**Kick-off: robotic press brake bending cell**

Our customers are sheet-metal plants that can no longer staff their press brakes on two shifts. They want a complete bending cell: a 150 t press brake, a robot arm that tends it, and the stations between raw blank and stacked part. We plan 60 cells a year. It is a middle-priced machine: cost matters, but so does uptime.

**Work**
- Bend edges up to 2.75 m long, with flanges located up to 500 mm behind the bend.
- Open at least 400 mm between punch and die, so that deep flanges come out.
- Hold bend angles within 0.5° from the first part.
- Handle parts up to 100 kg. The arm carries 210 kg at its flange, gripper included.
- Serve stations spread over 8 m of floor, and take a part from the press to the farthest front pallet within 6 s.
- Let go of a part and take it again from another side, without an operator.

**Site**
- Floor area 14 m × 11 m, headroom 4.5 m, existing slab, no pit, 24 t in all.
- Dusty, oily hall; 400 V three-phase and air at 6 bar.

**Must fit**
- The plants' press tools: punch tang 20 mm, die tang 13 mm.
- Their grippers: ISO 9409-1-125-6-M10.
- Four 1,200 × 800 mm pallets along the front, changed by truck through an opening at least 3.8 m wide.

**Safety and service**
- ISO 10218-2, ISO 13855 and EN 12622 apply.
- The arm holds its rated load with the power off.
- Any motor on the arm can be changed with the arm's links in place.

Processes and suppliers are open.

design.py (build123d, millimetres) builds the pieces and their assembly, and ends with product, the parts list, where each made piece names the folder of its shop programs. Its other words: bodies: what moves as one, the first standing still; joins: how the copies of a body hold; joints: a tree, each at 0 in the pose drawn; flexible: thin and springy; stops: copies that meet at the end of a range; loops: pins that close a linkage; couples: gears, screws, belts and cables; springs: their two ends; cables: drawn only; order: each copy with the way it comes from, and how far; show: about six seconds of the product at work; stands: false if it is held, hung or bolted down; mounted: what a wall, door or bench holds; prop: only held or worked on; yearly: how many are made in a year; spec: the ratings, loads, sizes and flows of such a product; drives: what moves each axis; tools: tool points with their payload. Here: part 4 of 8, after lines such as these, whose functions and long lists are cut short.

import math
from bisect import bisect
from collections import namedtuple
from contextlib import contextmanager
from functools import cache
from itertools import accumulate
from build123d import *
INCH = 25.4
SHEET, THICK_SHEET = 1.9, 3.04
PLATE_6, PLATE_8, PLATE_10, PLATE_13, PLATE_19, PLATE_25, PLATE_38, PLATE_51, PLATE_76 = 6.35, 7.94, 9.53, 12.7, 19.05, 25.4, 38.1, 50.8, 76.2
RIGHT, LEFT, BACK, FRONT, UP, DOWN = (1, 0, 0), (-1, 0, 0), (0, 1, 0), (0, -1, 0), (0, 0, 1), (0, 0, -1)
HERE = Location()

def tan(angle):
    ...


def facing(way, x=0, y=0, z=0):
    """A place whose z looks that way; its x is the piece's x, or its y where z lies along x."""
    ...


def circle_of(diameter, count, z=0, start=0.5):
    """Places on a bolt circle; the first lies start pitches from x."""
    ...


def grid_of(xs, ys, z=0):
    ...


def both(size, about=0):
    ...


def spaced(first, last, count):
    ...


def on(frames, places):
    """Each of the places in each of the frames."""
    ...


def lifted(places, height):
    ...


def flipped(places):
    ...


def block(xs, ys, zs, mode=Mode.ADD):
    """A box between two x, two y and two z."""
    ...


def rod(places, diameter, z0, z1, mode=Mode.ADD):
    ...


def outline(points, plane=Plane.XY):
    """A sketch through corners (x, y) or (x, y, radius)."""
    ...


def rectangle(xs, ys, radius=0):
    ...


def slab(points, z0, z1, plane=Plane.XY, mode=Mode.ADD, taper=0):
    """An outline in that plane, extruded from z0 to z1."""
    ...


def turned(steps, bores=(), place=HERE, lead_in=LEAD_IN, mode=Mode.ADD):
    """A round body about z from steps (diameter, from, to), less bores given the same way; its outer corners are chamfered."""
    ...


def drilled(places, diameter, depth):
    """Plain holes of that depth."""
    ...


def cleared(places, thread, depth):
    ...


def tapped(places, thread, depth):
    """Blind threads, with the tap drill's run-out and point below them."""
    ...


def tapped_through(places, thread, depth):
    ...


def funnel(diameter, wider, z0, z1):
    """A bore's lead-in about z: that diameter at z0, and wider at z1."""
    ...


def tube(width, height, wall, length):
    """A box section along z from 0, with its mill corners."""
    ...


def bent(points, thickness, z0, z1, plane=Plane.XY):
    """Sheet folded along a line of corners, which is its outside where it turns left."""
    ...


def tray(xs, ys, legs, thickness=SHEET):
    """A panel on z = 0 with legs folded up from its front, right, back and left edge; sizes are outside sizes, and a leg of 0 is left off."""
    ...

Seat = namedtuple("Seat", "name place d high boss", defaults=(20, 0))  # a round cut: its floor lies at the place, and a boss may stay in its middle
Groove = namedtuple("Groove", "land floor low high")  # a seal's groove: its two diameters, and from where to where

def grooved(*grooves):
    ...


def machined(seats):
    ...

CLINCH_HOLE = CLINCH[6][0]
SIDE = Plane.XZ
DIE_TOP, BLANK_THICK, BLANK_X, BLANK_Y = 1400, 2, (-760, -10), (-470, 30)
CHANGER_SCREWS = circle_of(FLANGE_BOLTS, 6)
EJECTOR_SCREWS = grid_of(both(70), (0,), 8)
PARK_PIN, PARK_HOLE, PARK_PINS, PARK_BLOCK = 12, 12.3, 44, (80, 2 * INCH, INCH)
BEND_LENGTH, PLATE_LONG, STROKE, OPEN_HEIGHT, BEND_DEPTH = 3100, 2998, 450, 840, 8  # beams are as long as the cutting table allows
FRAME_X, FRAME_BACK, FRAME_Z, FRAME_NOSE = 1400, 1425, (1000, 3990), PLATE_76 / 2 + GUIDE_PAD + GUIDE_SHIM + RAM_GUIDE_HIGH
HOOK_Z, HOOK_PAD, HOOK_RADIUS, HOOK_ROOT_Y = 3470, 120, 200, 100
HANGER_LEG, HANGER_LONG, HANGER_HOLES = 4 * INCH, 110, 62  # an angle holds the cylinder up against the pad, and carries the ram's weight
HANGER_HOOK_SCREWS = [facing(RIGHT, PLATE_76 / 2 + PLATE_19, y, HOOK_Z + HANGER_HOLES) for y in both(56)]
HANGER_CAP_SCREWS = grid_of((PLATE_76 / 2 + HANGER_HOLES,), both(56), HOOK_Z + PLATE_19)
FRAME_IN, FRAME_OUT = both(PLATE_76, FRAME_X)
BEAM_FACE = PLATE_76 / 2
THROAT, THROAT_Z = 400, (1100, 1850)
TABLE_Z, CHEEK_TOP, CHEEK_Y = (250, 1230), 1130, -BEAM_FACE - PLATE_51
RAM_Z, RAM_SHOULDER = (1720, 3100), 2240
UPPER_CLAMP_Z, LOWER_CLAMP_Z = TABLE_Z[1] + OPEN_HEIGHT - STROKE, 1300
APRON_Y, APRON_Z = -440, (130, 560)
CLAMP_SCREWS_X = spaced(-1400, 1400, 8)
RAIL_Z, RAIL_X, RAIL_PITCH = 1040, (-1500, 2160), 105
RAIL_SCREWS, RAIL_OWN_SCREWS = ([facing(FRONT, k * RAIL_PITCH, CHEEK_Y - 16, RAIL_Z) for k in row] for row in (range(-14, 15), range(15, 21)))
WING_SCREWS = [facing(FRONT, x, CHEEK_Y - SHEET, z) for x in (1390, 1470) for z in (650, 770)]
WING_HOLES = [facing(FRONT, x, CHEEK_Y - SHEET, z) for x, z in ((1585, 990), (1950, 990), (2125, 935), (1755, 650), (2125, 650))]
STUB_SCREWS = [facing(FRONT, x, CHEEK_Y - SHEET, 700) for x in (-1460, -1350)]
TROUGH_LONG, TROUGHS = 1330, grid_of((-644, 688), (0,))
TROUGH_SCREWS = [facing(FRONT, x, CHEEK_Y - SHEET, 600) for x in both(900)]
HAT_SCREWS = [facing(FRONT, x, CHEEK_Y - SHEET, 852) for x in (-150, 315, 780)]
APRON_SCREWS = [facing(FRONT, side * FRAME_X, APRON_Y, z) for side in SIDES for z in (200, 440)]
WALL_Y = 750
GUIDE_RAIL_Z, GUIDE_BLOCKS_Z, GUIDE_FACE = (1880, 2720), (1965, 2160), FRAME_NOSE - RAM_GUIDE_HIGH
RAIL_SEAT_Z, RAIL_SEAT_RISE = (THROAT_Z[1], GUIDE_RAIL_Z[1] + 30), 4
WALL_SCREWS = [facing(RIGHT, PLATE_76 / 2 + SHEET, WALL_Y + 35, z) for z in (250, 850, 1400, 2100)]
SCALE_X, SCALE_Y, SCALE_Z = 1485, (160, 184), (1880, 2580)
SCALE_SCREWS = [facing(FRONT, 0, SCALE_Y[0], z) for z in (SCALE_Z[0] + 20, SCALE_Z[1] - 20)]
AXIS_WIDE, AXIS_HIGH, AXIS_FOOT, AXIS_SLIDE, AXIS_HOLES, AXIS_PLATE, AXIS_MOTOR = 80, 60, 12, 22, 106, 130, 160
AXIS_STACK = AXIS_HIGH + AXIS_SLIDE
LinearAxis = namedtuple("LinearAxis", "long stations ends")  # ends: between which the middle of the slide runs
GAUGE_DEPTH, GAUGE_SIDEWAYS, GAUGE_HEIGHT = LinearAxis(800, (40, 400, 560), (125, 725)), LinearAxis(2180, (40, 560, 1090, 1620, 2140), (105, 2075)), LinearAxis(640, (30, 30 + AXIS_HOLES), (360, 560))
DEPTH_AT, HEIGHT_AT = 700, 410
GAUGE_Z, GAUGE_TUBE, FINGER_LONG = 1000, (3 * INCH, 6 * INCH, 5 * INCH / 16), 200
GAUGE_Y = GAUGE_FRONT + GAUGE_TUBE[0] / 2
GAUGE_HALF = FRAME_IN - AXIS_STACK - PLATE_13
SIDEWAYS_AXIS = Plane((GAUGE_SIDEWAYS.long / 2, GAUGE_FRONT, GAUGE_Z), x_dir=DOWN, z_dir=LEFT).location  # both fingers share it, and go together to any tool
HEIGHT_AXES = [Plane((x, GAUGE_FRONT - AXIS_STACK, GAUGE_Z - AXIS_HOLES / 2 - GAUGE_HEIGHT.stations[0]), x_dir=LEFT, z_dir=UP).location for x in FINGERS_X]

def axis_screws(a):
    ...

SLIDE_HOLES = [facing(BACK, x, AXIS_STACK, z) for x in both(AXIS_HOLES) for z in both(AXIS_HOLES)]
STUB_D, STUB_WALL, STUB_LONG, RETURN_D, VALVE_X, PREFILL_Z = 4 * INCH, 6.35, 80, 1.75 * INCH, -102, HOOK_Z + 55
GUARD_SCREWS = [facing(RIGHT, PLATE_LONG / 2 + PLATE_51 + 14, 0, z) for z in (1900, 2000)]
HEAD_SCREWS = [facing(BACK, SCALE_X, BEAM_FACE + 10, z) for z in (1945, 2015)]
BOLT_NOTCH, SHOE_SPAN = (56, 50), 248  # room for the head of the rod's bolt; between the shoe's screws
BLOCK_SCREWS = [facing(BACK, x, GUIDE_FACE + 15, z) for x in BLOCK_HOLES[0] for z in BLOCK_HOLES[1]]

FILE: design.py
@cache
def make_guide_block():
    with BuildPart() as runner:
        block(both(120), (GUIDE_FACE, GUIDE_FACE + 15), both(110))
        block(both(78), (GUIDE_FACE, FRAME_NOSE - 8), both(140))
        block(both(45.1), (FRAME_NOSE - 38.05, FRAME_NOSE), both(140), Mode.SUBTRACT)
        for x in both(45):
            block(both(9.9, x), both(9.9, FRAME_NOSE - 20), both(140))
        cleared(BLOCK_SCREWS, 12, 15)
    return runner.part


# Cylinders stand on z at the origin. 302 bar give 750 kN each; 27 l/min bend at 9 mm/s, 80 l/min on the rod side lift at 140, and the ram's weight
CYLINDER_D, CYLINDER_TUBE_BORE, CYLINDER_BORE, CYLINDER_MOUTH, PISTON_ROD_D = 9 * INCH, 7 * INCH, 178, 181, 160
# The cap is a cup, whose skirt puts the seam where the wall doesn't bend. Its spigot centres the barrel and backs the root of a V butt, which is welded through and sees 47 MPa
CAP_HIGH, CAP_PLATE, CAP_FLOOR, CAP_SPIGOT, CAP_CUP, WELD_ROOT, BARREL_BEVEL, SKIRT_BEVEL = 96, 58, 60, 12, 160, 2, 45, 15
CAP_SIZE, CAP_STOP = (330, 236), HOOK_Z - CAP_HIGH
CYLINDER_Z, PISTON_Z = (2810, CAP_STOP + CAP_SPIGOT), (2852, CAP_STOP - STROKE + BEND_DEPTH)
WELD_DEEP = (CYLINDER_D - CYLINDER_MOUTH) / 2 - WELD_ROOT
PISTON_D, GLAND_BORE, BAND_THICK, BAND_WIDE = CYLINDER_BORE - 0.5, PISTON_ROD_D + 0.5, 1.5, 15  # only the guide rings touch bore and rod
GLAND_STOP = PISTON_Z[0] - BEND_DEPTH
PISTON_GROOVE = Groove(PISTON_D, 163, *both(10.2, PISTON_Z[0] + 42))
PISTON_BANDS = [Groove(PISTON_D, CYLINDER_BORE - 2 * BAND_THICK, *both(BAND_WIDE + 0.2, PISTON_Z[0] + z)) for z in (20, 64)]
WIPER_GROOVE, ROD_GROOVE = Groove(GLAND_BORE, 172, *both(7.2, CYLINDER_Z[0] - 28)), Groove(GLAND_BORE, 175, *both(10.2, CYLINDER_Z[0] - 13))
ROD_BAND = Groove(GLAND_BORE, PISTON_ROD_D + 2 * BAND_THICK, *both(BAND_WIDE + 0.2, CYLINDER_Z[0] + 20))
GLAND_GROOVE = Groove(CYLINDER_MOUTH - 0.1, CYLINDER_MOUTH - 5.6, CYLINDER_Z[0] + 3.6, CYLINDER_Z[0] + 8.4)
ROD_PORT_Z, MOUTH_Z, SEAL_LEAD = CYLINDER_Z[0] + 26, CYLINDER_Z[0] + 38, 6  # the port lies in the wider mouth, so no seal passes its edge
COLLAR_Z, COLLAR_WIDE, COLLAR_TAIL, STRAP_EAR, GLAND_THICK = 2900, 330, 200, 38, 35
STRAP_SCREWS = [facing(FRONT, x, -STRAP_EAR, PLATE_51 / 2) for x in both(284)]
SHOE_Z, ROD_SEAT = (RAM_SHOULDER, RAM_SHOULDER + PLATE_38), (50, 130, 42)  # the rod presses through a spherical seat, and lifts by one bolt on a spherical washer
ROD_END, BALL_WASHER = SHOE_Z[1] + ROD_SEAT[2], (25, 44, 16)
GLAND_SCREWS = flipped(circle_of(204, 12, CYLINDER_Z[0] - GLAND_THICK))
SHOE_SCREWS = grid_of(both(SHOE_SPAN), (0,), SHOE_Z[1])
# Three ports slant from the cap's faced top into the cup. Each has an O-ring in a recess; they lift the block with 123 kN between four M16, each preloaded to 100
VALVE_HIGH, VALVE_GRIP, VALVE_WIDE, CAP_PORT_D, CAP_PORT_SLANT, PORT_RING, PORT_RECESS = 110, 80, 120, 25, 35, (34.5, 3.53), (41.5, 2.7)
PORT_RECESSES = [Seat("O-ring recess", Rot(Z=angle) * Pos(-96, 0, HOOK_Z - PORT_RECESS[1]), PORT_RECESS[0]) for angle in (-33, 0, 33)]
CAP_PORTS = [recess.place * Rot(Y=-CAP_PORT_SLANT) for recess in PORT_RECESSES]
VALVE_BLOCK_SCREWS = grid_of(both(80, VALVE_X), both(180), HOOK_Z + VALVE_GRIP)


@cache
def make_cylinder_barrel():
    (low, high), radius, run_out = CYLINDER_Z, CYLINDER_D / 2, CAP_STOP - 5
    with BuildPart() as barrel:
        turned([(CYLINDER_D, low, high)], [(CYLINDER_MOUTH, low, MOUTH_Z), (CYLINDER_BORE, MOUTH_Z, run_out), (CYLINDER_MOUTH, run_out, high)])
        funnel(CYLINDER_BORE, CYLINDER_MOUTH, MOUTH_Z + SEAL_LEAD, MOUTH_Z)
        revolve(outline([(radius - WELD_DEEP, high), (radius, high - WELD_DEEP * tan(BARREL_BEVEL)), (radius, high)], Plane.XZ), Axis.Z, mode=Mode.SUBTRACT)
        tapped(lifted(GLAND_SCREWS, -GLAND_THICK), 16, 34)
        tapped_through(facing(LEFT, -CYLINDER_D / 2, 0, ROD_PORT_Z), 22, 30)
    return barrel.part


def cylinder_cap_plate(low, high):
    with BuildPart() as plate:
        slab(rectangle(*(both(size) for size in CAP_SIZE)), low, high)
        chamfer(plate.edges().filter_by(Axis.Z), 8)
    return plate.part


@cache
def cylinder_cap_blank():
    seam, spigot, radius, floor = CYLINDER_Z[1], (CYLINDER_MOUTH - 0.2) / 2, CYLINDER_D / 2, HOOK_Z - CAP_FLOOR
    with BuildPart() as blank:
        add(cylinder_cap_plate(HOOK_Z - CAP_PLATE, HOOK_Z))
        revolve(outline([(0, floor), (CAP_CUP / 2, floor, 16), (CAP_CUP / 2, CAP_STOP), (spigot - 1, CAP_STOP), (spigot, CAP_STOP + 1), (spigot, seam), (radius - WELD_DEEP, seam),
                         (radius, seam + WELD_DEEP * tan(SKIRT_BEVEL)), (radius, HOOK_Z), (0, HOOK_Z)], Plane.XZ), Axis.Z)
    return blank.part


@cache
def make_cylinder_cap():
    with BuildPart() as cap:
        add(cylinder_cap_blank())
        machined(PORT_RECESSES)
        rod(CAP_PORTS, CAP_PORT_D, -CAP_HIGH, CAP_PORT_D, Mode.SUBTRACT)
        tapped(lifted(VALVE_BLOCK_SCREWS, -VALVE_GRIP), 16, 34)
        tapped(lifted(HANGER_CAP_SCREWS, -PLATE_19), 16, 25)
    return cap.part


@cache
def make_cylinder_hanger():
    with BuildPart() as hanger:
        for wide, high in ((HANGER_LEG, PLATE_19), (PLATE_19, HANGER_LEG)):
            block((PLATE_76 / 2, PLATE_76 / 2 + wide), both(HANGER_LONG), (HOOK_Z, HOOK_Z + high))
        cleared(HANGER_HOOK_SCREWS + HANGER_CAP_SCREWS, 16, PLATE_19)
    return hanger.part


@cache
def make_cylinder_collar():
    """A saddle that is forked over the side frame; a strap draws the barrel into it."""
    half, back = COLLAR_WIDE / 2, FRAME_NOSE + COLLAR_TAIL
    right = [(half, 1), (half, 90), (80, back), (PLATE_76 / 2 + 0.05, back), (PLATE_76 / 2 + 0.05, FRAME_NOSE + RAIL_SEAT_RISE - 0.5)]
    with BuildPart() as collar:
        slab(right + [(-x, y) for x, y in right[::-1]], 0, PLATE_51)
        rod(HERE, CYLINDER_D, 0, PLATE_51, Mode.SUBTRACT)
        tapped(lifted(STRAP_SCREWS, -STRAP_EAR - 1), 16, 30)
    return collar.part


@cache
def make_cylinder_strap():
    right = [(COLLAR_WIDE / 2, -1), (COLLAR_WIDE / 2, -STRAP_EAR), (126, -STRAP_EAR), (126, -85), (60, -145)]
    with BuildPart() as strap:
        slab(right + [(-x, y) for x, y in right[::-1]], 0, PLATE_51)
        rod(HERE, CYLINDER_D, 0, PLATE_51, Mode.SUBTRACT)
        cleared(STRAP_SCREWS, 16, STRAP_EAR)
    return strap.part


@cache
def make_cylinder_gland():
    face = CYLINDER_Z[0] - GLAND_THICK
    with BuildPart() as gland:
        turned([(CYLINDER_D, face, CYLINDER_Z[0]), (GLAND_GROOVE.land, CYLINDER_Z[0], CYLINDER_Z[0] + 12), (CYLINDER_MOUTH - 6, CYLINDER_Z[0] + 12, GLAND_STOP)], [(GLAND_BORE, face, GLAND_STOP)])
        grooved(WIPER_GROOVE, ROD_GROOVE, ROD_BAND, GLAND_GROOVE)
        cleared(GLAND_SCREWS, 16, GLAND_THICK)
    return gland.part


@cache
def make_piston_rod():
    radius = (PISTON_ROD_D - 0.1) / 2
    with BuildPart() as piston:
        turned([(2 * radius, ROD_END + SEAL_LEAD - 1, PISTON_Z[0]), (PISTON_D, *PISTON_Z)], lead_in=1)
        revolve(outline([(0, ROD_END), (radius - 2, ROD_END), (radius, ROD_END + SEAL_LEAD), (0, ROD_END + SEAL_LEAD)], Plane.XZ), Axis.Z)
        grooved(PISTON_GROOVE, *PISTON_BANDS)
        tapped(facing(DOWN, z=ROD_END), 24, 40)
    return piston.part


@cache
def make_rod_shoe():
    with BuildPart() as shoe:
        slab(rectangle(both(SHOE_SPAN + 50), both(ROD_SEAT[1]), 10), *SHOE_Z)
        cleared(SHOE_SCREWS, 16, PLATE_38)
        cleared(Pos(Z=SHOE_Z[1]), 24, PLATE_38)
    return shoe.part


@cache
def make_port_elbow():
    with BuildPart() as elbow:
        rod(HERE, 22, -16, 6)
        block(both(27), both(27), (6, 32))
        rod(facing(RIGHT, z=18), 22, 0, 30)
    return elbow.part


@cache
def make_valve_block():
    with BuildPart() as valves:
        block(both(VALVE_WIDE, VALVE_X), both(220), (HOOK_Z, HOOK_Z + VALVE_HIGH))
        rod(facing(BACK, VALVE_X, 0, HOOK_Z + VALVE_HIGH + 22), 50, -130, 130)
        cleared(VALVE_BLOCK_SCREWS, 16, VALVE_GRIP)
        rod(VALVE_BLOCK_SCREWS, 26, 0, VALVE_HIGH - VALVE_GRIP, Mode.SUBTRACT)
    return valves.part


@cache
def make_scale_bow():
    """Stands on the lower beam and reaches round the throat, free of the side frame: the scale on it doesn't see the frame open."""
    foot, inner = (880, THROAT_Z[0] - 20), THROAT + 20
    with BuildPart() as bow:
        slab([(BEAM_FACE, foot[0]), (inner + 160, foot[0], 120), (inner + 160, SCALE_Z[0] + 100), (SCALE_Y[1] + 70, SCALE_Z[1]), (SCALE_Y[1], SCALE_Z[1]), (SCALE_Y[1], SCALE_Z[0]),
              (inner, SCALE_Z[0], 110), (inner, foot[1], 110), (BEAM_FACE, foot[1])], *both(PLATE_25), Plane.YZ)
        tapped(lifted(SCALE_SCREWS, SCALE_Y[0] - SCALE_Y[1]), 8, 19)
    return bow.part


@cache
def make_scale():
    with BuildPart() as glass:
        block(both(24), SCALE_Y, SCALE_Z)
        cleared(SCALE_SCREWS, 8, SCALE_Y[1] - SCALE_Y[0])
    return glass.part


@cache
def make_scale_head():
    with BuildPart() as head:
        block(both(22), (BEAM_FACE, BEAM_FACE + 10), (1935, 2025))
        block(both(22), (BEAM_FACE, SCALE_Y[0] - 1), (1960, 2000))
        cleared([facing(BACK, 0, BEAM_FACE + 10, p.position.Z) for p in HEAD_SCREWS], 6, 10)
    return head.part


# Tooling: punch tang 20, die tang 13
PUNCH_TANG, DIE_TANG, TANG_DEEP, DIE_V = 20, 13, 30, 16
# With the oil off a punch hangs by a sprung catch in the clamp's groove. Its button draws the catch in, so each punch comes out downward, and clicks back in
CATCH_WIDE, CATCH_Z, CATCH_OUT, CATCH_TRAVEL, CATCH_BUTTON_Z, CATCH_PLAY = 20, (12, 22), 3, 4, (-34, -20), 0.05
TOOL_LONG, TOOLS_X = 250, (-761, -510, -259, 325, 576)


@cache
def make_upper_clamp():
    with BuildPart() as clamp:
        slab([(-38, RAM_Z[0]), (-50, RAM_Z[0] - 12), (-50, UPPER_CLAMP_Z + 30), (-30, UPPER_CLAMP_Z), (30, UPPER_CLAMP_Z), (50, UPPER_CLAMP_Z + 30), (50, RAM_Z[0] - 12), (38, RAM_Z[0])], *both(BEND_LENGTH), Plane.YZ)
        block(both(BEND_LENGTH), both(PUNCH_TANG), (UPPER_CLAMP_Z, UPPER_CLAMP_Z + TANG_DEEP + 15), Mode.SUBTRACT)
        block(both(BEND_LENGTH), (-PUNCH_TANG / 2 - CATCH_TRAVEL, 0), (UPPER_CLAMP_Z + CATCH_Z[0] - 0.5, UPPER_CLAMP_Z + CATCH_Z[1] + 1), Mode.SUBTRACT)
        for z in (RAM_Z[0] - 20, RAM_Z[0] - 44):  # the seams of its cover strip
            block(both(BEND_LENGTH), (-50, -48), both(4, z), Mode.SUBTRACT)
        cleared(grid_of(CLAMP_SCREWS_X, (0,), RAM_Z[0]), 12, 100)
        drilled(flipped(grid_of(CLAMP_SCREWS_X, (0,), UPPER_CLAMP_Z)), 19, TANG_DEEP)
    return clamp.part


@cache
def make_lower_clamp():
    with BuildPart() as clamp:
        slab([(-55, TABLE_Z[1]), (55, TABLE_Z[1]), (55, LOWER_CLAMP_Z - 12), (37, LOWER_CLAMP_Z), (-37, LOWER_CLAMP_Z), (-55, LOWER_CLAMP_Z - 12)], *both(BEND_LENGTH), Plane.YZ)
        block(both(BEND_LENGTH), both(DIE_TANG), (LOWER_CLAMP_Z - TANG_DEEP - 1, LOWER_CLAMP_Z), Mode.SUBTRACT)
        block(both(BEND_LENGTH - 280), (-55, -51), both(8, TABLE_Z[1] + 16), Mode.SUBTRACT)  # the slot of the crowning wedges
        cleared(grid_of(CLAMP_SCREWS_X, (0,), LOWER_CLAMP_Z), 12, 70)
        drilled(grid_of(CLAMP_SCREWS_X, (0,), LOWER_CLAMP_Z), 20, 45)
    return clamp.part


def catch_boxes():
    """Nose, web and button, each as its y and its z."""
    return ((-PUNCH_TANG / 2 - CATCH_OUT, 0), CATCH_Z), ((-6, 0), (CATCH_BUTTON_Z[0], CATCH_Z[1])), ((-20, 0), CATCH_BUTTON_Z)


@cache
def make_punch_catch():
    tip = -PUNCH_TANG / 2 - CATCH_OUT
    with BuildPart() as catch:
        for ys, zs in catch_boxes():
            block(both(CATCH_WIDE, TOOL_LONG / 2), ys, zs)
        slab([(tip, CATCH_Z[0] + 2), (tip + CATCH_TRAVEL, CATCH_Z[1]), (tip, CATCH_Z[1])], 0, TOOL_LONG, Plane.YZ, Mode.SUBTRACT)
    return catch.part


@cache
def make_punch():
    """Its shoulders are z = 0."""
    tip = DIE_TOP + BLANK_THICK - UPPER_CLAMP_Z
    half = [(PUNCH_TANG / 2, TANG_DEEP), (PUNCH_TANG / 2, 0), (15, 0), (15, tip + 55), (5, tip + 6), (0.5, tip)]
    with BuildPart() as punch:
        slab(half + [(-y, z) for y, z in half[::-1]], 0, TOOL_LONG, Plane.YZ)
        slab(rectangle(both(18, TOOL_LONG / 2), (-95, -55), 8.5), -15, 15, SIDE, Mode.SUBTRACT)
        for (front, back), (low, high) in catch_boxes():
            block(both(CATCH_WIDE + 2 * CATCH_PLAY, TOOL_LONG / 2), (front, back + CATCH_TRAVEL), (low - CATCH_PLAY, high + CATCH_PLAY), Mode.SUBTRACT)
    return punch.part


@cache
def make_die():
    high = DIE_TOP - LOWER_CLAMP_Z
    half = [(DIE_TANG / 2, -20), (DIE_TANG / 2, 0), (20, 0), (20, high - 15), (13, high), (DIE_V / 2, high)]
    with BuildPart() as die:
        slab([*half, (0, high - DIE_V / 2 - 3), *((-y, z) for y, z in half[::-1])], 0, TOOL_LONG, Plane.YZ)
    return die.part


@cache
def make_laser_guard():
    """Sender or receiver on its holder, at the ram's right end."""
    face = PLATE_LONG / 2 + PLATE_51
    with BuildPart() as guard:
        block((face, face + 14), both(70), (1860, 2040))
        block((face, 1790), both(50), (1925, 1975))
        block((1700, 1790), both(90), (1440, 1975))
        block((1670, 1820), both(110), (1745, 1845))
        block((1645, 1860), both(110), (1380, 1440))
        rod(facing(FRONT, 1695, 0, 1805), 24, *both(116))
        cleared(GUARD_SCREWS, 10, 14)
    return guard.part


SENSOR_X, SENSOR_SLIDE, SENSOR_FOOT, RAIL_END = 1800, 160, 17, 30  # parked beyond the tools
SENSOR_FACE = CHEEK_Y - PLATE_25 - 16
SENSOR_SCREWS = [facing(FRONT, x, SENSOR_FACE - SENSOR_FOOT, RAIL_Z + z) for x in both(120) for z in both(40)]


@cache
def make_angle_sensor():
    """Its head passes in front of the dies and under the blank."""
    with BuildPart() as sensor:
        block(both(SENSOR_SLIDE), (SENSOR_FACE - SENSOR_FOOT, SENSOR_FACE), both(70, RAIL_Z))
        block(both(70), (SENSOR_FACE - 30, SENSOR_FACE), (RAIL_Z, 1230))
        slab(rectangle(both(270), (1215, 1360), 18), 65, 215, SIDE)
        cleared(SENSOR_SCREWS, 8, SENSOR_FOOT)
    return sensor.part


@cache
def make_sensor_slide():
    with BuildPart() as slide:
        block(both(SENSOR_SLIDE), (SENSOR_FACE, CHEEK_Y - 6), both(70, RAIL_Z))
        block(both(SENSOR_SLIDE), (CHEEK_Y - PLATE_25 - 0.05, CHEEK_Y), both(2 * INCH + 0.1, RAIL_Z), Mode.SUBTRACT)
        for z in both(2 * INCH, RAIL_Z):
            block(both(SENSOR_SLIDE), both(7.9, CHEEK_Y - 13), both(9.9, z))
        drilled(lifted(SENSOR_SCREWS, -SENSOR_FOOT), 8, 15)
    return slide.part


@cache
def make_sensor_rail():
    """Its belt runs inside it, and its motor lies behind its right end."""
    with BuildPart() as rail:
        block(RAIL_X, (CHEEK_Y - PLATE_25, CHEEK_Y), both(2 * INCH, RAIL_Z))
        for z in both(2 * INCH, RAIL_Z):
            block((RAIL_X[0] + RAIL_END, RAIL_X[1] - RAIL_END), both(8, CHEEK_Y - 13), both(10, z), Mode.SUBTRACT)
        slab(rectangle(both(50, RAIL_X[1] - 40), both(50, RAIL_Z), 6), -CHEEK_Y - 110, -CHEEK_Y, SIDE)
        cleared(RAIL_SCREWS, 8, 16)
        rod(RAIL_SCREWS + RAIL_OWN_SCREWS, 15, 0, PLATE_25, Mode.SUBTRACT)
        rod(RAIL_OWN_SCREWS, 13, 0, 8)
    return rail.part


# ---------------------------------------------------------------- back gauge
GAUGE_BEAM = facing(RIGHT, -GAUGE_HALF, GAUGE_Y, GAUGE_Z)


@cache
def make_gauge_beam():
    with BuildPart() as beam:
        tube(*GAUGE_TUBE, 2 * GAUGE_HALF)
        tapped_through(on(GAUGE_BEAM.inverse(), lifted(on(SIDEWAYS_AXIS, axis_screws(GAUGE_SIDEWAYS)), -AXIS_FOOT)), 8, GAUGE_TUBE[2])
    return beam.part


@cache
def make_slide_plate():
    """Lies on a slide, in its axis's frame."""
    with BuildPart() as plate:
        slab(rectangle(both(180), both(AXIS_PLATE), 6), -AXIS_STACK - PLATE_13, -AXIS_STACK, SIDE)
        cleared(lifted(SLIDE_HOLES, PLATE_13), 8, PLATE_13)
    return plate.part


FINGER_Z = DIE_TOP - 6 - HEIGHT_AXES[0].position.Z - HEIGHT_AT


@cache
def make_gauge_finger():
    root, tip = AXIS_STACK + PLATE_13, AXIS_STACK + FINGER_LONG
    with BuildPart() as finger:
        slab([(-35, root), (35, root), (35, tip - 70), (15, tip, 5), (-15, tip, 5), (-35, tip - 70)], FINGER_Z, FINGER_Z + PLATE_19)
    return finger.part


# ---------------------------------------------------------------- press covers; those of the right side are drawn, and mirrored for the left
COVER_X, COVER_Y, COVER_TOP, COVER_LOW, COVER_CHIN, COVER_BACK = 1910, -190, 3700, 2240, 2380, 2050
PANEL_FACE, PANEL_HALF, STRIPE_Z = -62, 1198, (2146, 2146 + 4 * INCH)
CHEEK_HOLES = ((1225, 2075), (1455, 1975), (1575, 2170), (1635, 2220), (1575, 2050), (1635, 2000))
SEAM_Y, SEAM_Z = WALL_Y + 10, 2600
POSTS = {"corner": [(y, z) for y in (420, 640) for z in (2720, 3220)], "upper": [(y, z) for y in (1000, 1380) for z in (2700, 3220)], "lower": [(y, z) for y in (1000, 1380) for z in (1200, 2450)]}
PANEL_SCREWS = [facing(FRONT, 1060, PANEL_FACE - SHEET, z) for z in (2950, 3300, 3640)]

STRIPE_SCREWS = [facing(BACK, x, PANEL_FACE + SHEET, STRIPE_Z[1] - 23) for x in spaced(-1100, 1100, 4)]
FASCIA_SCREWS = [facing(FRONT, x, COVER_Y - 10, z) for x in (1180, 1350) for z in (3560, 3660)]  # the fascia hangs on them; foam tape only keeps its lower edge quiet
LIGHT_Y, LIGHT_LEAD_Z = 830, 3660
LIGHT_SCREWS = [facing(LEFT, COVER_X - SHEET, LIGHT_Y, z) for z in (2700, 3600)]
GUARD_X, GUARD_Y, GUARD_Z, WINDOW_Z = 2170, (30, WALL_Y), (APRON_Z[0], 2210), 940
GUARD_WALL_SCREWS = [facing(FRONT, 1875, WALL_Y - SHEET, z) for z in (400, 1200, 2000)]
# Besides the throat wall, three arms on the press's frame carry each side guard, and a tube stiffens its front edge
GUARD_TUBE, GUARD_TUBE_LONG = (1.5 * INCH, 1.5 * INCH, 3.175), 1960
GUARD_ARM_SCREWS = [facing(RIGHT, GUARD_X, y, z) for y, z in ((96, 200), (96, 780), (690, 2188))]
GRIP_BAR, GRIP_Z = (PLATE_19, 2 * INCH), (1090, 1835)
GRIP_SCREWS = [facing(LEFT, GUARD_X - SHEET, GUARD_Y[0] + GUARD_TUBE[1] / 2, z) for z in spaced(GRIP_Z[0] + 60, GRIP_Z[1] - 60, 3)]
HATCH_Y, HATCH_Z, HATCH_LAP = (1465, 2000), (390, 2440), 40  # in the right side only
HATCH_SCREWS = [facing(RIGHT, COVER_X + SHEET, y, z) for y in (HATCH_Y[0] + HATCH_LAP / 2, HATCH_Y[1] - HATCH_LAP / 2) for z in spaced(HATCH_Z[0] + 100, HATCH_Z[1] - 100, 4)]
HATCH_GRIPS, HATCH_GRIP = [facing(RIGHT, COVER_X + SHEET, 1860, z) for z in (1460, 2310)], (60, 130)


def post_screws(cover):
    return [facing(RIGHT, COVER_X, y, z) for y, z in POSTS[cover]]


def handed(part, side):
    with BuildPart() as copy:
        add(part if side > 0 else mirror(part, Plane.YZ, mode=Mode.PRIVATE))
    return copy.part


def sided(places, side):
    """The places of the right side as they lie on that side."""
    return [facing((side * round(p.z_axis.direction.X), round(p.z_axis.direction.Y), round(p.z_axis.direction.Z)), side * p.position.X, p.position.Y, p.position.Z) for p in places]


@cache
def make_cover_post(reach=COVER_X):
    with BuildPart() as post:
        block(both(1.5 * INCH), both(1.5 * INCH), (FRAME_OUT - reach + SHEET, 0))
        tapped(HERE, 8, 17)
    return post.part


@cache
def make_guard_stile():
    """The handle's screws go in through its inner wall and bear on the outer one."""
    holes = lambda way: [facing(way, way[0] * GUARD_TUBE[0] / 2, p.position.Y - GUARD_Y[0] - GUARD_TUBE[1] / 2, p.position.Z - GUARD_Z[0]) for p in GRIP_SCREWS]
    with BuildPart() as stile:
        tube(*GUARD_TUBE, GUARD_TUBE_LONG)
        cleared(holes(RIGHT), 6, GUARD_TUBE[2])
        drilled(holes(LEFT), 13, GUARD_TUBE[2])
    return stile.part


@cache
def make_corner_cover(side):
    with BuildPart() as cover:
        bent([(1035, PANEL_FACE - SHEET), (1085, PANEL_FACE - SHEET), (1125, COVER_Y), (1838, COVER_Y), (COVER_X, COVER_Y + 72), (COVER_X, SEAM_Y - 2)], SHEET, COVER_CHIN, COVER_TOP)
        slab([(COVER_Y + 90, COVER_CHIN), (PANEL_FACE + 20, COVER_LOW), (SEAM_Y - 2, COVER_LOW), (SEAM_Y - 2, COVER_CHIN)], COVER_X - SHEET, COVER_X, Plane.YZ)
        cleared(post_screws("corner"), 8, SHEET)
        drilled(lifted(FASCIA_SCREWS, -10), CLINCH_HOLE, SHEET)
        cleared(PANEL_SCREWS, 6, SHEET)
    return handed(cover.part, side)


@cache
def make_cheek(side):
    with BuildPart() as cheek:
        bent([(COVER_Y + SHEET, COVER_CHIN + 40), (COVER_Y + SHEET, COVER_CHIN - 5), (PANEL_FACE - 8, COVER_LOW + 15), (PANEL_FACE - 8, 1897)], SHEET, PANEL_HALF + 2, 1830, Plane.YZ)
        slab([(1830, 1897), (1855, 1897), (COVER_X - 4, 1950), (COVER_X - 4, COVER_LOW), (1830, COVER_LOW)], 8 - PANEL_FACE - SHEET, 8 - PANEL_FACE, SIDE)
        drilled([facing(FRONT, x, PANEL_FACE - 8, z) for x, z in CHEEK_HOLES], 9, SHEET)
        slab([(PANEL_HALF, 2018), (PANEL_HALF, 1890), (1577, 1890)], 0, 100, SIDE, Mode.SUBTRACT)
    return handed(cheek.part, side)


@cache
def make_front_panel():
    with BuildPart() as panel:
        slab(rectangle(both(2 * PANEL_HALF), (COVER_TOP - 1498, COVER_TOP)), -PANEL_FACE - SHEET, -PANEL_FACE, SIDE)
        drilled(lifted(PANEL_SCREWS + sided(PANEL_SCREWS, -1), -SHEET), CLINCH_HOLE, SHEET)
        cleared(STRIPE_SCREWS, 6, SHEET)
    return panel.part


@cache
def make_edge_bar():
    """Stiffens the front panel's lower edge."""
    with BuildPart() as bar:
        block(both(2 * PANEL_HALF), (PANEL_FACE - 6.35, PANEL_FACE), STRIPE_Z)
        tapped_through(lifted(STRIPE_SCREWS, -SHEET), 6, 6.35)
    return bar.part


@cache
def make_fascia():
    with BuildPart() as fascia:
        slab([(-1400, COVER_TOP), (-1400, 2900, 170), (1400, 2900, 170), (1400, COVER_TOP)], -COVER_Y, -COVER_Y + 10, SIDE)
        drilled(FASCIA_SCREWS + sided(FASCIA_SCREWS, -1), 12.5, 10)
    return fascia.part


@cache
def make_side_cover(cover, side):
    span = (SEAM_Z + 2, COVER_TOP) if cover == "upper" else (APRON_Z[0], SEAM_Z - 2)
    with BuildPart() as sheet:
        bent([(COVER_X, SEAM_Y + 2), (COVER_X, COVER_BACK), (COVER_X - 150, COVER_BACK)], SHEET, *span)
        cleared(post_screws(cover), 8, SHEET)
        if cover == "upper":
            cleared(LIGHT_SCREWS, 6, SHEET)
            drilled(facing(RIGHT, COVER_X, LIGHT_Y, LIGHT_LEAD_Z), 14, SHEET)
        elif side > 0:
            slab(rectangle(*((low + HATCH_LAP, high - HATCH_LAP) for low, high in (HATCH_Y, HATCH_Z)), 10), COVER_X - SHEET, COVER_X, Plane.YZ, Mode.SUBTRACT)
            drilled(lifted(HATCH_SCREWS, -SHEET), CLINCH_HOLE, SHEET)
    return handed(sheet.part, side)


@cache
def make_side_hatch():
    with BuildPart() as hatch:
        slab(rectangle(HATCH_Y, HATCH_Z, 6), COVER_X, COVER_X + SHEET, Plane.YZ)
        cleared(HATCH_SCREWS, 6, SHEET)
        for place in HATCH_GRIPS:
            slab(rectangle(*map(both, HATCH_GRIP), 6), -SHEET, 0, Plane(place), Mode.SUBTRACT)
    return hatch.part


@cache
def make_hatch_grip():
    with BuildPart() as grip:
        for rim, z0, z1, mode in ((0, -22, 0, Mode.ADD), (16, 0, 3, Mode.ADD), (-5, -20, 3, Mode.SUBTRACT)):
            slab(rectangle(*(both(size + rim) for size in HATCH_GRIP), 6 + rim / 2), z0, z1, mode=mode)
    return grip.part


@cache
def make_guard_handle():
    with BuildPart() as handle:
        block(both(GRIP_BAR[0]), both(GRIP_BAR[1], GUARD_Y[0]), GRIP_Z)
        tapped_through(on(Pos(X=SHEET - GUARD_X - GRIP_BAR[0] / 2), GRIP_SCREWS), 6, GRIP_BAR[0])
    return handle.part


@cache
def make_status_light():
    """Its back is x = 0."""
    with BuildPart() as light:
        slab([(0, -30), (32, -22, 8), (32, 22, 8), (0, 30)], GUARD_Z[1] + 10, COVER_TOP)
        drilled([facing(LEFT, 0, 0, p.position.Z) for p in LIGHT_SCREWS], 6, 14)
    return light.part


@cache
def make_throat_wall(side):
    with BuildPart() as wall:
        bent([(FRAME_OUT, WALL_Y + 60), (FRAME_OUT, WALL_Y), (COVER_X - 8, WALL_Y)], SHEET, *GUARD_Z)
        cleared(on(Pos(X=FRAME_X), WALL_SCREWS), 8, SHEET)
        drilled(lifted(GUARD_WALL_SCREWS, -SHEET), CLINCH_HOLE, SHEET)
    return handed(wall.part, side)


def window_outline(inset):
    (front, back), top = GUARD_Y, GUARD_Z[1]
    return [(front + inset, WINDOW_Z + inset - 60), (back - inset + 15, WINDOW_Z + inset + 40), (back - inset + 15, top - inset), (front + inset, top - inset, 130 - inset)]


@cache
def make_side_guard(side):
    with BuildPart() as guard:
        bent([(GUARD_X, GUARD_Y[0]), (GUARD_X, WALL_Y), (1850, WALL_Y)], SHEET, *GUARD_Z)
        slab([(GUARD_Y[0], GUARD_Z[1]), (GUARD_Y[0], GUARD_Z[1] - 110), (GUARD_Y[0] + 30, GUARD_Z[1] - 30), (GUARD_Y[0] + 110, GUARD_Z[1])], GUARD_X - SHEET, GUARD_X, Plane.YZ, Mode.SUBTRACT)
        slab(window_outline(65), GUARD_X - SHEET, GUARD_X, Plane.YZ, Mode.SUBTRACT)
        cleared(GUARD_WALL_SCREWS + GRIP_SCREWS, 6, SHEET)
        cleared(GUARD_ARM_SCREWS, 8, SHEET)
    return handed(guard.part, side)


@cache
def make_guard_window():
    with BuildPart() as window:
        slab(window_outline(45), *both(6), Plane.YZ)
    return window.part


@cache
def make_guard_roof():
    with BuildPart() as roof:
        slab(rectangle(both(GUARD_X - COVER_X), (340, WALL_Y)), GUARD_Z[1], GUARD_Z[1] + SHEET)
    return roof.part


APRON_X = (-1480, 1480)


@cache
def make_apron():
    with BuildPart() as apron:
        bent([(APRON_Y + 45, APRON_Z[1]), (APRON_Y, APRON_Z[1]), (APRON_Y, APRON_Z[0])], SHEET, *APRON_X, Plane.YZ)
        cleared(APRON_SCREWS, 8, SHEET)
    return apron.part


@cache
def make_apron_corner():
    with BuildPart() as corner:
        bent([(APRON_X[1] + 3, APRON_Y), (GUARD_X, APRON_Y), (GUARD_X, GUARD_Y[0])], SHEET, APRON_Z[0], APRON_Z[1] + 70)
        slab([(APRON_X[1], APRON_Z[1]), (1870, APRON_Z[1]), (1870, 700), (APRON_X[1], 700)], 400, 450, SIDE, Mode.SUBTRACT)
    return corner.part


@cache
def make_wing():
    knee, toe = (CHEEK_Y - SHEET, 620), (CHEEK_Y - 70, 470)
    skirt = Plane((0, *knee), x_dir=RIGHT, z_dir=(0, knee[1] - toe[1], toe[0] - knee[0]))  # its y runs down the slope
    with BuildPart() as wing:
        bent([(CHEEK_Y - SHEET, RAIL_Z - 30), knee, toe], SHEET, 1365, GUARD_X - 10, Plane.YZ)
        slab([(1360, 820), (1410, 820), (1530, 900), (1530, 1100), (1360, 1100)], 0, 200, SIDE, Mode.SUBTRACT)
        slab([(1360, 50), (1530, 50), (1530, 135), (1610, 135), (1610, 200), (1360, 200)], -10, 10, skirt, Mode.SUBTRACT)
        cleared(WING_SCREWS + WING_HOLES, 8, SHEET)
    return wing.part


@cache
def make_front_trim(kind):
    """Folded covers on the front plate: over the sensor's chain, its trough, and the trough's left end."""
    y = CHEEK_Y - SHEET
    line, xs, screws = {"hat": ([(y, 875), (y, 830), (y - 70, 815), (y - 70, 680), (y - 10, 665)], (-250, 880), HAT_SCREWS),
                        "trough": ([(y, 625), (y, 575), (y - 90, 575), (y - 90, 300)], both(TROUGH_LONG), TROUGH_SCREWS),
                        "stub": ([(y, 670), (y, 770), (y - 80, 770), (y - 80, 735)][::-1], (-1790, -1315), STUB_SCREWS)}[kind]
    with BuildPart() as trim:
        bent(line, SHEET, *xs, Plane.YZ)
        cleared(screws, 8, SHEET)
    return trim.part


# ---------------------------------------------------------------- stations
POST = (4 * INCH, 4 * INCH, 6.35)
LIGHT_TUBE, STILE = (2 * INCH, 2 * INCH, 3.175), (2 * INCH, 2 * INCH, 6.35)
ANCHOR_D, LEVELLING_D, LEVELLING_LONG, RACK_PLATE, TABLE_FOOT, FENCE_PLATE = 16, 16, 65, (460, 440), (900, 640), (180, 260)


def plate_corners(long, wide):
    return grid_of(both(long - 60), both(wide - 60), PLATE_13)


@cache
def make_rack_plate():
    with BuildPart() as plate:
        slab(rectangle(*map(both, RACK_PLATE), 10), 0, PLATE_13)
        tapped_through(plate_corners(*RACK_PLATE), LEVELLING_D, PLATE_13)
        cleared(grid_of(both(RACK_PLATE[0] - 60), (0,), PLATE_13), ANCHOR_D, PLATE_13)
    return plate.part


@cache
def make_floor_plate(long, wide):
    with BuildPart() as plate:
        slab(rectangle(both(long), both(wide), 10), 0, PLATE_13)
        cleared(plate_corners(long, wide), ANCHOR_D, PLATE_13)
    return plate.part


@cache
def make_tube(section, length):
    with BuildPart() as piece:
        tube(*section, length)
    return piece.part


# Tool rack
RACK_AT, RACK_POSTS_Y, RACK_LEG_Y, RACK_TALL, RACK_LEG, RACK_LEG_ASIDE = -5660, (-1160, -4120), -2640, 2300, 460, 140
SHELF, SHELVES_Z = (3 * INCH, 4 * INCH, 4.763), (2290, 1880, 1470, 1200, 930, 660, 450, 290)
SHELF_X, SHELF_LONG = RACK_AT + POST[0] / 2 + SHELF[0] / 2, RACK_POSTS_Y[0] - RACK_POSTS_Y[1] + 40
SHELF_LIP, TANG_SLOT = (0.5 * INCH, 0.875 * INCH), DIE_TANG + 1  # two bars on each shelf take the tangs between them
STORED = {1: (-2690, 4), 2: (-2480, 4), 4: (-1990, 3), 5: (-2760, 6)}  # shelf: where its row of dies begins, and how many


@cache
def make_shelf_lip():
    with BuildPart() as lip:
        block(both(SHELF_LIP[0]), (0, SHELF_LIP[1]), (0, SHELF_LONG))
    return lip.part


@cache
def make_stored_tool():
    with BuildPart() as tool:
        slab([(-25, 0), (-DIE_TANG / 2, 0), (-DIE_TANG / 2, -20), (DIE_TANG / 2, -20), (DIE_TANG / 2, 0), (25, 0), (25, 90), (16, 120), (0, 102), (-16, 120), (-25, 90)], 0, TOOL_LONG, Plane.YZ)
    return tool.part


# Gripper stands beside the track, with a duct between them
STANDS_X, STAND_Y, STAND_HIGH, STAND_WIDE, STAND_WALL = spaced(-4230, 570, 5), (-3540, -3340), 430, 90, 4.76
PARKED_BAR, PARKED_Z = (3 * INCH, 2 * INCH, 6.35), STAND_HIGH + PLATE_13
LONG_GRIPPER, SHORT_GRIPPER = (-3090, 1800, spaced(300, 1735, 7), 105), (-690, 1330, spaced(500, 1250, 4), 65)  # start, length, cups, their size; both lie across two stands
FLOOR_DUCT, FLOOR_DUCT_Y, FLOOR_DUCT_X = (3.5 * INCH, 2 * INCH, 3.175), STAND_Y[1] + 1.75 * INCH, (-4850, 700)
STAND_PINS = grid_of(both(PARK_PINS, -53), (STAND_Y[0] - STAND_Y[1] + 40,), PARKED_Z)  # a bar drops over the right pin of two stands, the plate gripper over both of the first
STAND_HOLES = [facing(FRONT, x, 0, z) for x in both(36, -STAND_WIDE / 2) for z in spaced(200, 400, 6)]


@cache
def make_stand_cheek():
    front = STAND_Y[0] - STAND_Y[1]
    with BuildPart() as cheek:
        slab([(front, 0), (0, 0), (0, FLOOR_DUCT[1]), (FLOOR_DUCT[0] - 10, FLOOR_DUCT[1]), (FLOOR_DUCT[0] - 10, FLOOR_DUCT[1] + 12), (0, FLOOR_DUCT[1] + 24), (front + 70, STAND_HIGH), (front, STAND_HIGH)], *both(STAND_WALL), Plane.YZ)
    return cheek.part


@cache
def make_stand_front():
    with BuildPart() as front:
        slab(rectangle((STAND_WALL - STAND_WIDE, -STAND_WALL), (0, STAND_HIGH)), -STAND_WALL, 0, SIDE)
        drilled(STAND_HOLES, 14, STAND_WALL)
    return front.part


@cache
def make_stand_foot():
    with BuildPart() as foot:
        slab(rectangle(both(130, -STAND_WIDE / 2), (-45, 0), 4), 0, PLATE_6)
        cleared(grid_of(both(STAND_WIDE, -STAND_WIDE / 2), (-24,), PLATE_6), 12, PLATE_6)
    return foot.part


@cache
def make_stand_saddle():
    with BuildPart() as saddle:
        slab(rectangle((-STAND_WIDE - 15, 15), both(130, STAND_Y[0] - STAND_Y[1] + 40), 8), STAND_HIGH, PARKED_Z)
        tapped_through(STAND_PINS, 10, PLATE_13)
    return saddle.part


@cache
def make_locating_pin():
    with BuildPart() as pin:
        revolve(outline([(0, -12), (5, -12), (5, 0), (PARK_PIN / 2, 0), (PARK_PIN / 2, 52), (2.5, 62), (0, 62)], Plane.XZ), Axis.Z)
    return pin.part


def stands_under(gripper):
    return [x for x in STANDS_X if 0 < x - gripper[0] < gripper[1]]


def parked_at(gripper):
    return facing(RIGHT, gripper[0], STAND_Y[0] + 40, PARKED_Z + PARKED_BAR[1] / 2)


def parked_cups(gripper):
    return [facing(LEFT, -PARKED_BAR[0] / 2, 0, z) for z in gripper[2]]


@cache
def make_parked_bar(index):
    gripper = (LONG_GRIPPER, SHORT_GRIPPER)[index]
    with BuildPart() as bar:
        tube(*PARKED_BAR, gripper[1])
        cleared(parked_cups(gripper), 16, PARKED_BAR[0])
        drilled([parked_at(gripper).inverse() * Pos(x, STAND_Y[1], PARKED_BAR[1]) * STAND_PINS[1] for x in stands_under(gripper)], PARK_HOLE, PARKED_BAR[1])
    return bar.part


def parked_dock(gripper):
    """Under the bar's outer edge, between its middle cups: with the changer drawn right out, the wrist is still 45 from the guideway."""
    k = len(gripper[2]) // 2
    return facing(RIGHT, 2 * PARKED_BAR[2] - PARKED_BAR[0] / 2, -DOCK_DROP, sum(gripper[2][k - 1:k + 1]) / 2)


DOCK_DROP, DOCK_EJECTOR = 120, Rot(X=180) * Rot(Z=90)


@cache
def make_dock_plate():
    with BuildPart() as plate:
        slab([(-85, -85, 15), (DOCK_DROP - PARKED_BAR[1] / 2, -85), (DOCK_DROP - PARKED_BAR[1] / 2, 85), (-85, 85, 15)], 0, PLATE_10)
        cleared(lifted(CHANGER_SCREWS, PLATE_10), 10, PLATE_10)
        tapped_through(on(DOCK_EJECTOR, lifted(EJECTOR_SCREWS, -8)), 6, PLATE_10)
    return plate.part


# Regrip station: a leaning column with an arm on each of two axes
REGRIP_BACK, REGRIP_TOP, REGRIP_LEAN, REGRIP_HIGH, REGRIP_Y = -3570, -3271, 11, 3090, (-700, -350)
REGRIP_PLINTH = ((-3620, -2200), (-1000, -200), 120)
REGRIP_AXIS, REGRIP_ARMS_AT = [LinearAxis(2620, (200, 1250, 2200), ends) for ends in ((1820, 2520), (80, 780))], (2500, 90)
REGRIP_FOOT = REGRIP_TOP + (REGRIP_HIGH - REGRIP_PLINTH[2]) * tan(REGRIP_LEAN)
REGRIP_FACE = Pos(REGRIP_TOP, sum(REGRIP_Y) / 2, REGRIP_HIGH) * Rot(Y=-REGRIP_LEAN) * Plane((0, 0, 0), x_dir=BACK, z_dir=DOWN).location  # z runs down the face, y out of it
REGRIP_AXES = [REGRIP_FACE * Pos(x, PLATE_13, 30) for x in (-85, 85)]
REGRIP_ARM, REGRIP_ARM_LONG, REGRIP_CUPS = (2 * INCH, 3 * INCH, 6.35), 1050, (640, 910)


@cache
def make_regrip_plinth():
    xs, ys, high = REGRIP_PLINTH
    with BuildPart() as plinth:
        tray(xs, [-y for y in ys], (high,) * 4, PLATE_6)
    return plinth.part


@cache
def make_regrip_side():
    with BuildPart() as side:
        slab([(REGRIP_BACK, REGRIP_PLINTH[2]), (REGRIP_FOOT, REGRIP_PLINTH[2]), (REGRIP_TOP, REGRIP_HIGH), (REGRIP_BACK, REGRIP_HIGH)], *both(PLATE_6), SIDE)
    return side.part


@cache
def make_regrip_face():
    with BuildPart() as face:
        slab(rectangle(both(REGRIP_Y[1] - REGRIP_Y[0] + 30), (0, 2990)), -PLATE_13, 0, SIDE)
        tapped_through(on(REGRIP_FACE.inverse(), lifted(on(REGRIP_AXES, axis_screws(REGRIP_AXIS[0])), -AXIS_FOOT)), 8, PLATE_13)
    return face.part


REGRIP_ARM_AT = facing(LEFT, 80, AXIS_STACK + PLATE_13 + REGRIP_ARM[0] / 2)
REGRIP_EJECTOR = facing(BACK, 0, REGRIP_ARM[1] / 2, 330) * Rot(Z=90)
REGRIP_CUPS_AT = [facing(RIGHT, REGRIP_ARM[0] / 2, 0, z) for z in REGRIP_CUPS]


@cache
def make_regrip_arm():
    with BuildPart() as arm:
        tube(*REGRIP_ARM, REGRIP_ARM_LONG)
        cleared(REGRIP_CUPS_AT, 16, REGRIP_ARM[0])
        tapped_through(on(REGRIP_EJECTOR, lifted(EJECTOR_SCREWS, -8)), 6, REGRIP_ARM[2])
    return arm.part


# Alignment table: a blank slides into its low corner
TABLE_STAND = Pos(1500, -3816, 0) * Rot(Z=-13)
TABLE_TOP, TABLE_LEAN, TABLE_SKEW, TABLE_SIZE, TABLE_LEGS_X = 1700, 77, -20, (1400, 820), (150, 750)
TABLE = TABLE_STAND * Pos(Z=TABLE_TOP) * Rot(X=TABLE_LEAN) * Rot(Z=TABLE_SKEW)
FENCE_BAR = 1.5 * INCH
END_FENCE = TABLE_SIZE[1] - 2 * FENCE_BAR
TABLE_FENCES = (("Table fence", HERE, TABLE_SIZE[0]), ("Table fence", Pos(Y=FENCE_BAR - TABLE_SIZE[1]), TABLE_SIZE[0]),
                ("End fence", Pos(TABLE_SIZE[0], -FENCE_BAR) * Rot(Z=-90), END_FENCE))  # the end fence closes the low corner


def fence_screws(length):
    return grid_of(spaced(50, length - 50, round(length / 250)), (-FENCE_BAR / 2,), PLATE_6 + PLATE_19)


@cache
def make_table_plate():
    with BuildPart() as plate:
        slab(rectangle((0, TABLE_SIZE[0]), (-TABLE_SIZE[1], 0), 5), 0, PLATE_6)
        for _, place, length in TABLE_FENCES:
            tapped_through(on(place, lifted(fence_screws(length), -PLATE_19)), 6, PLATE_6)
    return plate.part


@cache
def make_table_fence(length):
    with BuildPart() as fence:
        block((0, length), (-FENCE_BAR, 0), (PLATE_6, PLATE_6 + PLATE_19))
        cleared(fence_screws(length), 6, PLATE_19)
    return fence.part


@cache
def make_table_leg():
    edge = lambda z: (-(TABLE_TOP - z) / tan(TABLE_LEAN), z)
    with BuildPart() as leg:
        slab([edge(PLATE_13), (120, PLATE_13), (edge(1300)[0] + 60, 1300), edge(1300)], *both(PLATE_10), Plane.YZ)
    return leg.part


# Fence and guard door
FENCE_Y, FENCE_HIGH, FENCE_LEFT, FENCE_PITCH, DOOR_POSTS_X, FENCE_RAILS_Z = 130, 2730, -6130, 1265, (2490, 3480), (180, 2620)
FENCE_SPAN = FENCE_PITCH - POST[0]
# The fence goes all round, from the press's left side guard to the guard door
FENCE_RIGHT, FENCE_FRONT, LAST_POST_X = DOOR_POSTS_X[1] + 2 * FENCE_PITCH, FENCE_Y - 6 * FENCE_PITCH, FENCE_LEFT + 3 * FENCE_PITCH
OPENING_X = (FENCE_LEFT + 2 * FENCE_PITCH, FENCE_RIGHT - 4 * FENCE_PITCH)
FENCE_RUNS = [(FENCE_LEFT, FENCE_Y, 0, 3), (DOOR_POSTS_X[1], FENCE_Y, 0, 2), (FENCE_RIGHT, FENCE_Y, -90, 6), (FENCE_RIGHT, FENCE_FRONT, 180, 4), (OPENING_X[0], FENCE_FRONT, 180, 2),
              (FENCE_LEFT, FENCE_FRONT, 90, 6)]  # first post, heading, bays
CLEAT = (2 * INCH, 1.5 * INCH)  # welded to the posts; each bay is a frame that is screwed to four of them
OPENING, OPENING_PITCH = Pos(OPENING_X[1], FENCE_FRONT) * Rot(Z=180), OPENING_X[1] - OPENING_X[0]
LEAF_X, LEAF_Z, HINGES_Z, LOCK_Z = (DOOR_POSTS_X[0] + POST[0] / 2 + 25, DOOR_POSTS_X[1] - POST[0] / 2 - 15), (170, 2600), spaced(360, 2500, 4), 1050
LEAF_Y = FENCE_Y + POST[1] / 2 - STILE[1] / 2  # the door opens out of the cell
HINGES = [Pos(LEAF_X[0] - 12.5, FENCE_Y + POST[1] / 2 + 10, z) * Rot(X=180) for z in HINGES_Z]
DOOR_OPENS = 100
HINGE_STOP = Rot(Z=-DOOR_OPENS)
HINGE_SCREWS = [[facing(FRONT, x, 2, z) for z in both(50)] for x in (-38, 38)]
LOCK_SCREWS = [facing(FRONT, DOOR_POSTS_X[1] - 20, FENCE_Y - POST[1] / 2 - 10, LOCK_Z + z) for z in both(110)]
HANDLE_SCREWS = on(Pos(X=LEAF_X[1] - LIGHT_TUBE[0] / 2 - DOOR_POSTS_X[1] + 20), LOCK_SCREWS)
OUTSIDE = Pos(0, FENCE_Y, LOCK_Z) * Rot(X=180) * Pos(0, -FENCE_Y, -LOCK_Z)  # lock and handle lie on the door's outer face, and the stop behind the leaf
RELEASE_X, RELEASE_DEEP, DOOR_STOP_LONG = (LEAF_X[1] - 150, LEAF_X[1] - 42), 70, 800
RELEASE_SCREWS = [facing(FRONT, LEAF_X[1] - 33, LEAF_Y - STILE[1] / 2 - 10, z) for z in both(110, LOCK_Z)]
POST_HOLE_D, POST_HOLE = 25, facing(FRONT, DOOR_POSTS_X[1] - 15, FENCE_Y - POST[1] / 2, 255)  # through it the leads are drawn into the lock post
POST_SCREWS = [facing(FRONT, DOOR_POSTS_X[1], FENCE_Y - POST[1] / 2, z) for z in both(180, LOCK_Z)]
STOP_BUTTONS = [facing((0, side, 0), DOOR_POSTS_X[1], FENCE_Y + side * POST[1] / 2, z) for side, z in ((-1, 1330), (1, 1250))]
OPENING_BUTTON = OPENING * Pos(-DOOR_POSTS_X[1], -FENCE_Y) * STOP_BUTTONS[1]  # a second lock post stands at the opening
DOOR_SWITCH, DOOR_SWITCH_SCREWS = facing(FRONT, DOOR_POSTS_X[1] - 34, FENCE_Y - POST[1] / 2, 2430), grid_of((0,), both(70), 20)
SILL, SILL_LONG = (2 * INCH, 3 * INCH, 6.35), DOOR_POSTS_X[0] - POST[0] / 2 - FRAME_OUT  # sets the hinge post off from the press's foot
# Panes are screwed through holes of 11, which let them grow
PANE, PANE_HOLE, PANE_STRIP, PANE_BAR = 5, 11, 3 * INCH / 16, (2 * INCH, 2 * INCH, 4.763)
Pane = namedtuple("Pane", "wide zs holes notches", defaults=((),))  # a notch: its edge, depth, middle and height
FENCE_PANE = Pane(FENCE_SPAN - 10, (FENCE_RAILS_Z[0] - 25, FENCE_RAILS_Z[1] + 25), (*((x, z) for x in spaced(-525, 525, 4) for z in FENCE_RAILS_Z), *((0, z) for z in spaced(790, 2010, 3))))
DOOR_PANE = Pane(LEAF_X[1] - LEAF_X[0] - 50, (LEAF_Z[0] + 5, LEAF_Z[1] - 5), tuple((x, z) for x in spaced(-315, 315, 4) for z in both(LEAF_Z[1] - LEAF_Z[0] - STILE[1], sum(LEAF_Z) / 2)),
                 (*((-1, 16, z - 10, 120) for z in HINGES_Z), (1, 110, LOCK_Z, 180)))
GAP_SPAN = 286  # between the screws on the side guard's strip and those on the hinge post
GAP_PANE = Pane(GAP_SPAN + 50, (LEAF_Z[0], GUARD_Z[1]), tuple((x, z) for x in both(GAP_SPAN) for z in spaced(250, 2050, 4)))
GAP_PANE_AT = Pos(DOOR_POSTS_X[0] - GAP_SPAN / 2, FENCE_Y - POST[1] / 2) * Rot(Z=180)
CURTAIN, CURTAIN_FIELD, CURTAIN_MIDDLE = (40, 50, 2500), 2400, sum(FENCE_RAILS_Z) / 2
CURTAIN_SCREWS = [facing(BACK, 0, PANE_BAR[0] / 2, z - CURTAIN_MIDDLE) for z in FENCE_RAILS_Z]
CURTAINS = [OPENING * Pos(x, 0, CURTAIN_MIDDLE) * Rot(Y=turn) for x, turn in zip(both(OPENING_PITCH - POST[0] - CLEAT[0], OPENING_PITCH / 2), (0, 180))]  # the receiver and the sender


def pane_screws(pane):
    return [facing(BACK, x, PANE, z) for x, z in pane.holes]


def door_post(index):
    return Pos(DOOR_POSTS_X[index], FENCE_Y, PLATE_13)


def leaf_stile(index):
    return Pos(LEAF_X[index] + (0.5 - index) * LIGHT_TUBE[0], LEAF_Y, LEAF_Z[0])


def hinge_screws(leaf):
    return on(HINGES, HINGE_SCREWS[leaf])


@cache
def make_door_post(index):
    with BuildPart() as post:
        tube(*POST, FENCE_HIGH - PLATE_13)
        tapped_through(on(door_post(index).inverse(), on(OUTSIDE, lifted(LOCK_SCREWS, -10)) if index else lifted(hinge_screws(0), -8)), 6, POST[2])
        if index:
            tapped_through(on(door_post(index).inverse(), STOP_BUTTONS), 20, POST[2])
            tapped_through(on(door_post(index).inverse(), POST_SCREWS), 8, POST[2])
            drilled(door_post(index).inverse() * POST_HOLE, POST_HOLE_D, POST[2])
            tapped_through(on(door_post(index).inverse() * DOOR_SWITCH, lifted(DOOR_SWITCH_SCREWS, -20)), 6, POST[2])
        else:
            tapped_through(on(door_post(index).inverse() * GAP_PANE_AT, lifted(pane_screws(GAP_PANE), -PANE)), 6, POST[2])
    return post.part


@cache
def make_door_stile(index):
    with BuildPart() as stile:
        tube(*STILE, LEAF_Z[1] - LEAF_Z[0])
        tapped_through(on(leaf_stile(index).inverse(), lifted(on(OUTSIDE, HANDLE_SCREWS) + RELEASE_SCREWS, -10) if index else lifted(hinge_screws(1), -8)), 6, STILE[2])
    return stile.part


@cache
def make_hinge_leaf(moving):
    """The fixed leaf has the pin, the outer knuckles and a lug that the open door's stile meets."""
    with BuildPart() as leaf:
        block((10.5, 50) if moving else (-50, -10.5), (2, 10), both(80))
        for span in [both(39.8)] if moving else [(-40, -20), (20, 40)]:
            rod(HERE, 20, *span)
            block((0, 12) if moving else (-12, 0), (2, 10), span)
        rod(HERE, 8.1 if moving else 8, -40, 40, Mode.SUBTRACT if moving else Mode.ADD)
        if not moving:
            rod(HERE, 20, 40, 60)
            slab(rectangle((0, 45), (-6, 10)), 41, 60, Plane(HINGE_STOP))
        cleared(HINGE_SCREWS[moving], 6, 8)
    return leaf.part


@cache
def make_door_stop():
    with BuildPart() as stop:
        block((DOOR_POSTS_X[1] - POST[0] / 2 - 1.5 * INCH, DOOR_POSTS_X[1] - POST[0] / 2), (FENCE_Y, FENCE_Y + PLATE_6), both(DOOR_STOP_LONG, LOCK_Z))
    return stop.part


@cache
def make_door_lock():
    face = FENCE_Y - POST[1] / 2
    with BuildPart() as lock:
        block((DOOR_POSTS_X[1] - 50, DOOR_POSTS_X[1]), (face - 10, face), both(140, LOCK_Z))
        block((DOOR_POSTS_X[1] - 50, DOOR_POSTS_X[1]), (face - 55, face), both(84, LOCK_Z))
        cleared(LOCK_SCREWS, 6, 10)
    return lock.part


@cache
def make_door_handle():
    face = FENCE_Y - POST[1] / 2
    with BuildPart() as handle:
        block((LEAF_X[1] - 130, LEAF_X[1]), (face - 10, face), both(170, LOCK_Z))
        block((LEAF_X[1] - 130, DOOR_POSTS_X[1] - 51), (face - 55, face - 1), both(84, LOCK_Z))
        cleared(HANDLE_SCREWS, 6, 10)
    return handle.part


@cache
def make_escape_release():
    """On the cell's side: a push on it frees the lock and opens the door."""
    face = LEAF_Y - STILE[1] / 2
    with BuildPart() as release:
        block((RELEASE_X[0], LEAF_X[1] - 26), (face - 10, face), both(170, LOCK_Z))
        block(RELEASE_X, (face - RELEASE_DEEP, face), both(170, LOCK_Z))
        drilled(facing(FRONT, RELEASE_X[1] - 30, face - RELEASE_DEEP, LOCK_Z), 16, 10)
        cleared(RELEASE_SCREWS, 6, 10)
    return release.part


@cache
def make_switch_flag():
    """Reaches from the lock stile to the door switch."""
    with BuildPart() as flag:
        block((LEAF_X[1] - 2 * STILE[2] - PLATE_6, LEAF_X[1] - 2 * STILE[2]), (FENCE_Y - POST[1] / 2 - 30, LEAF_Y - STILE[1] / 2), both(2 * INCH, DOOR_SWITCH.position.Z))
    return flag.part
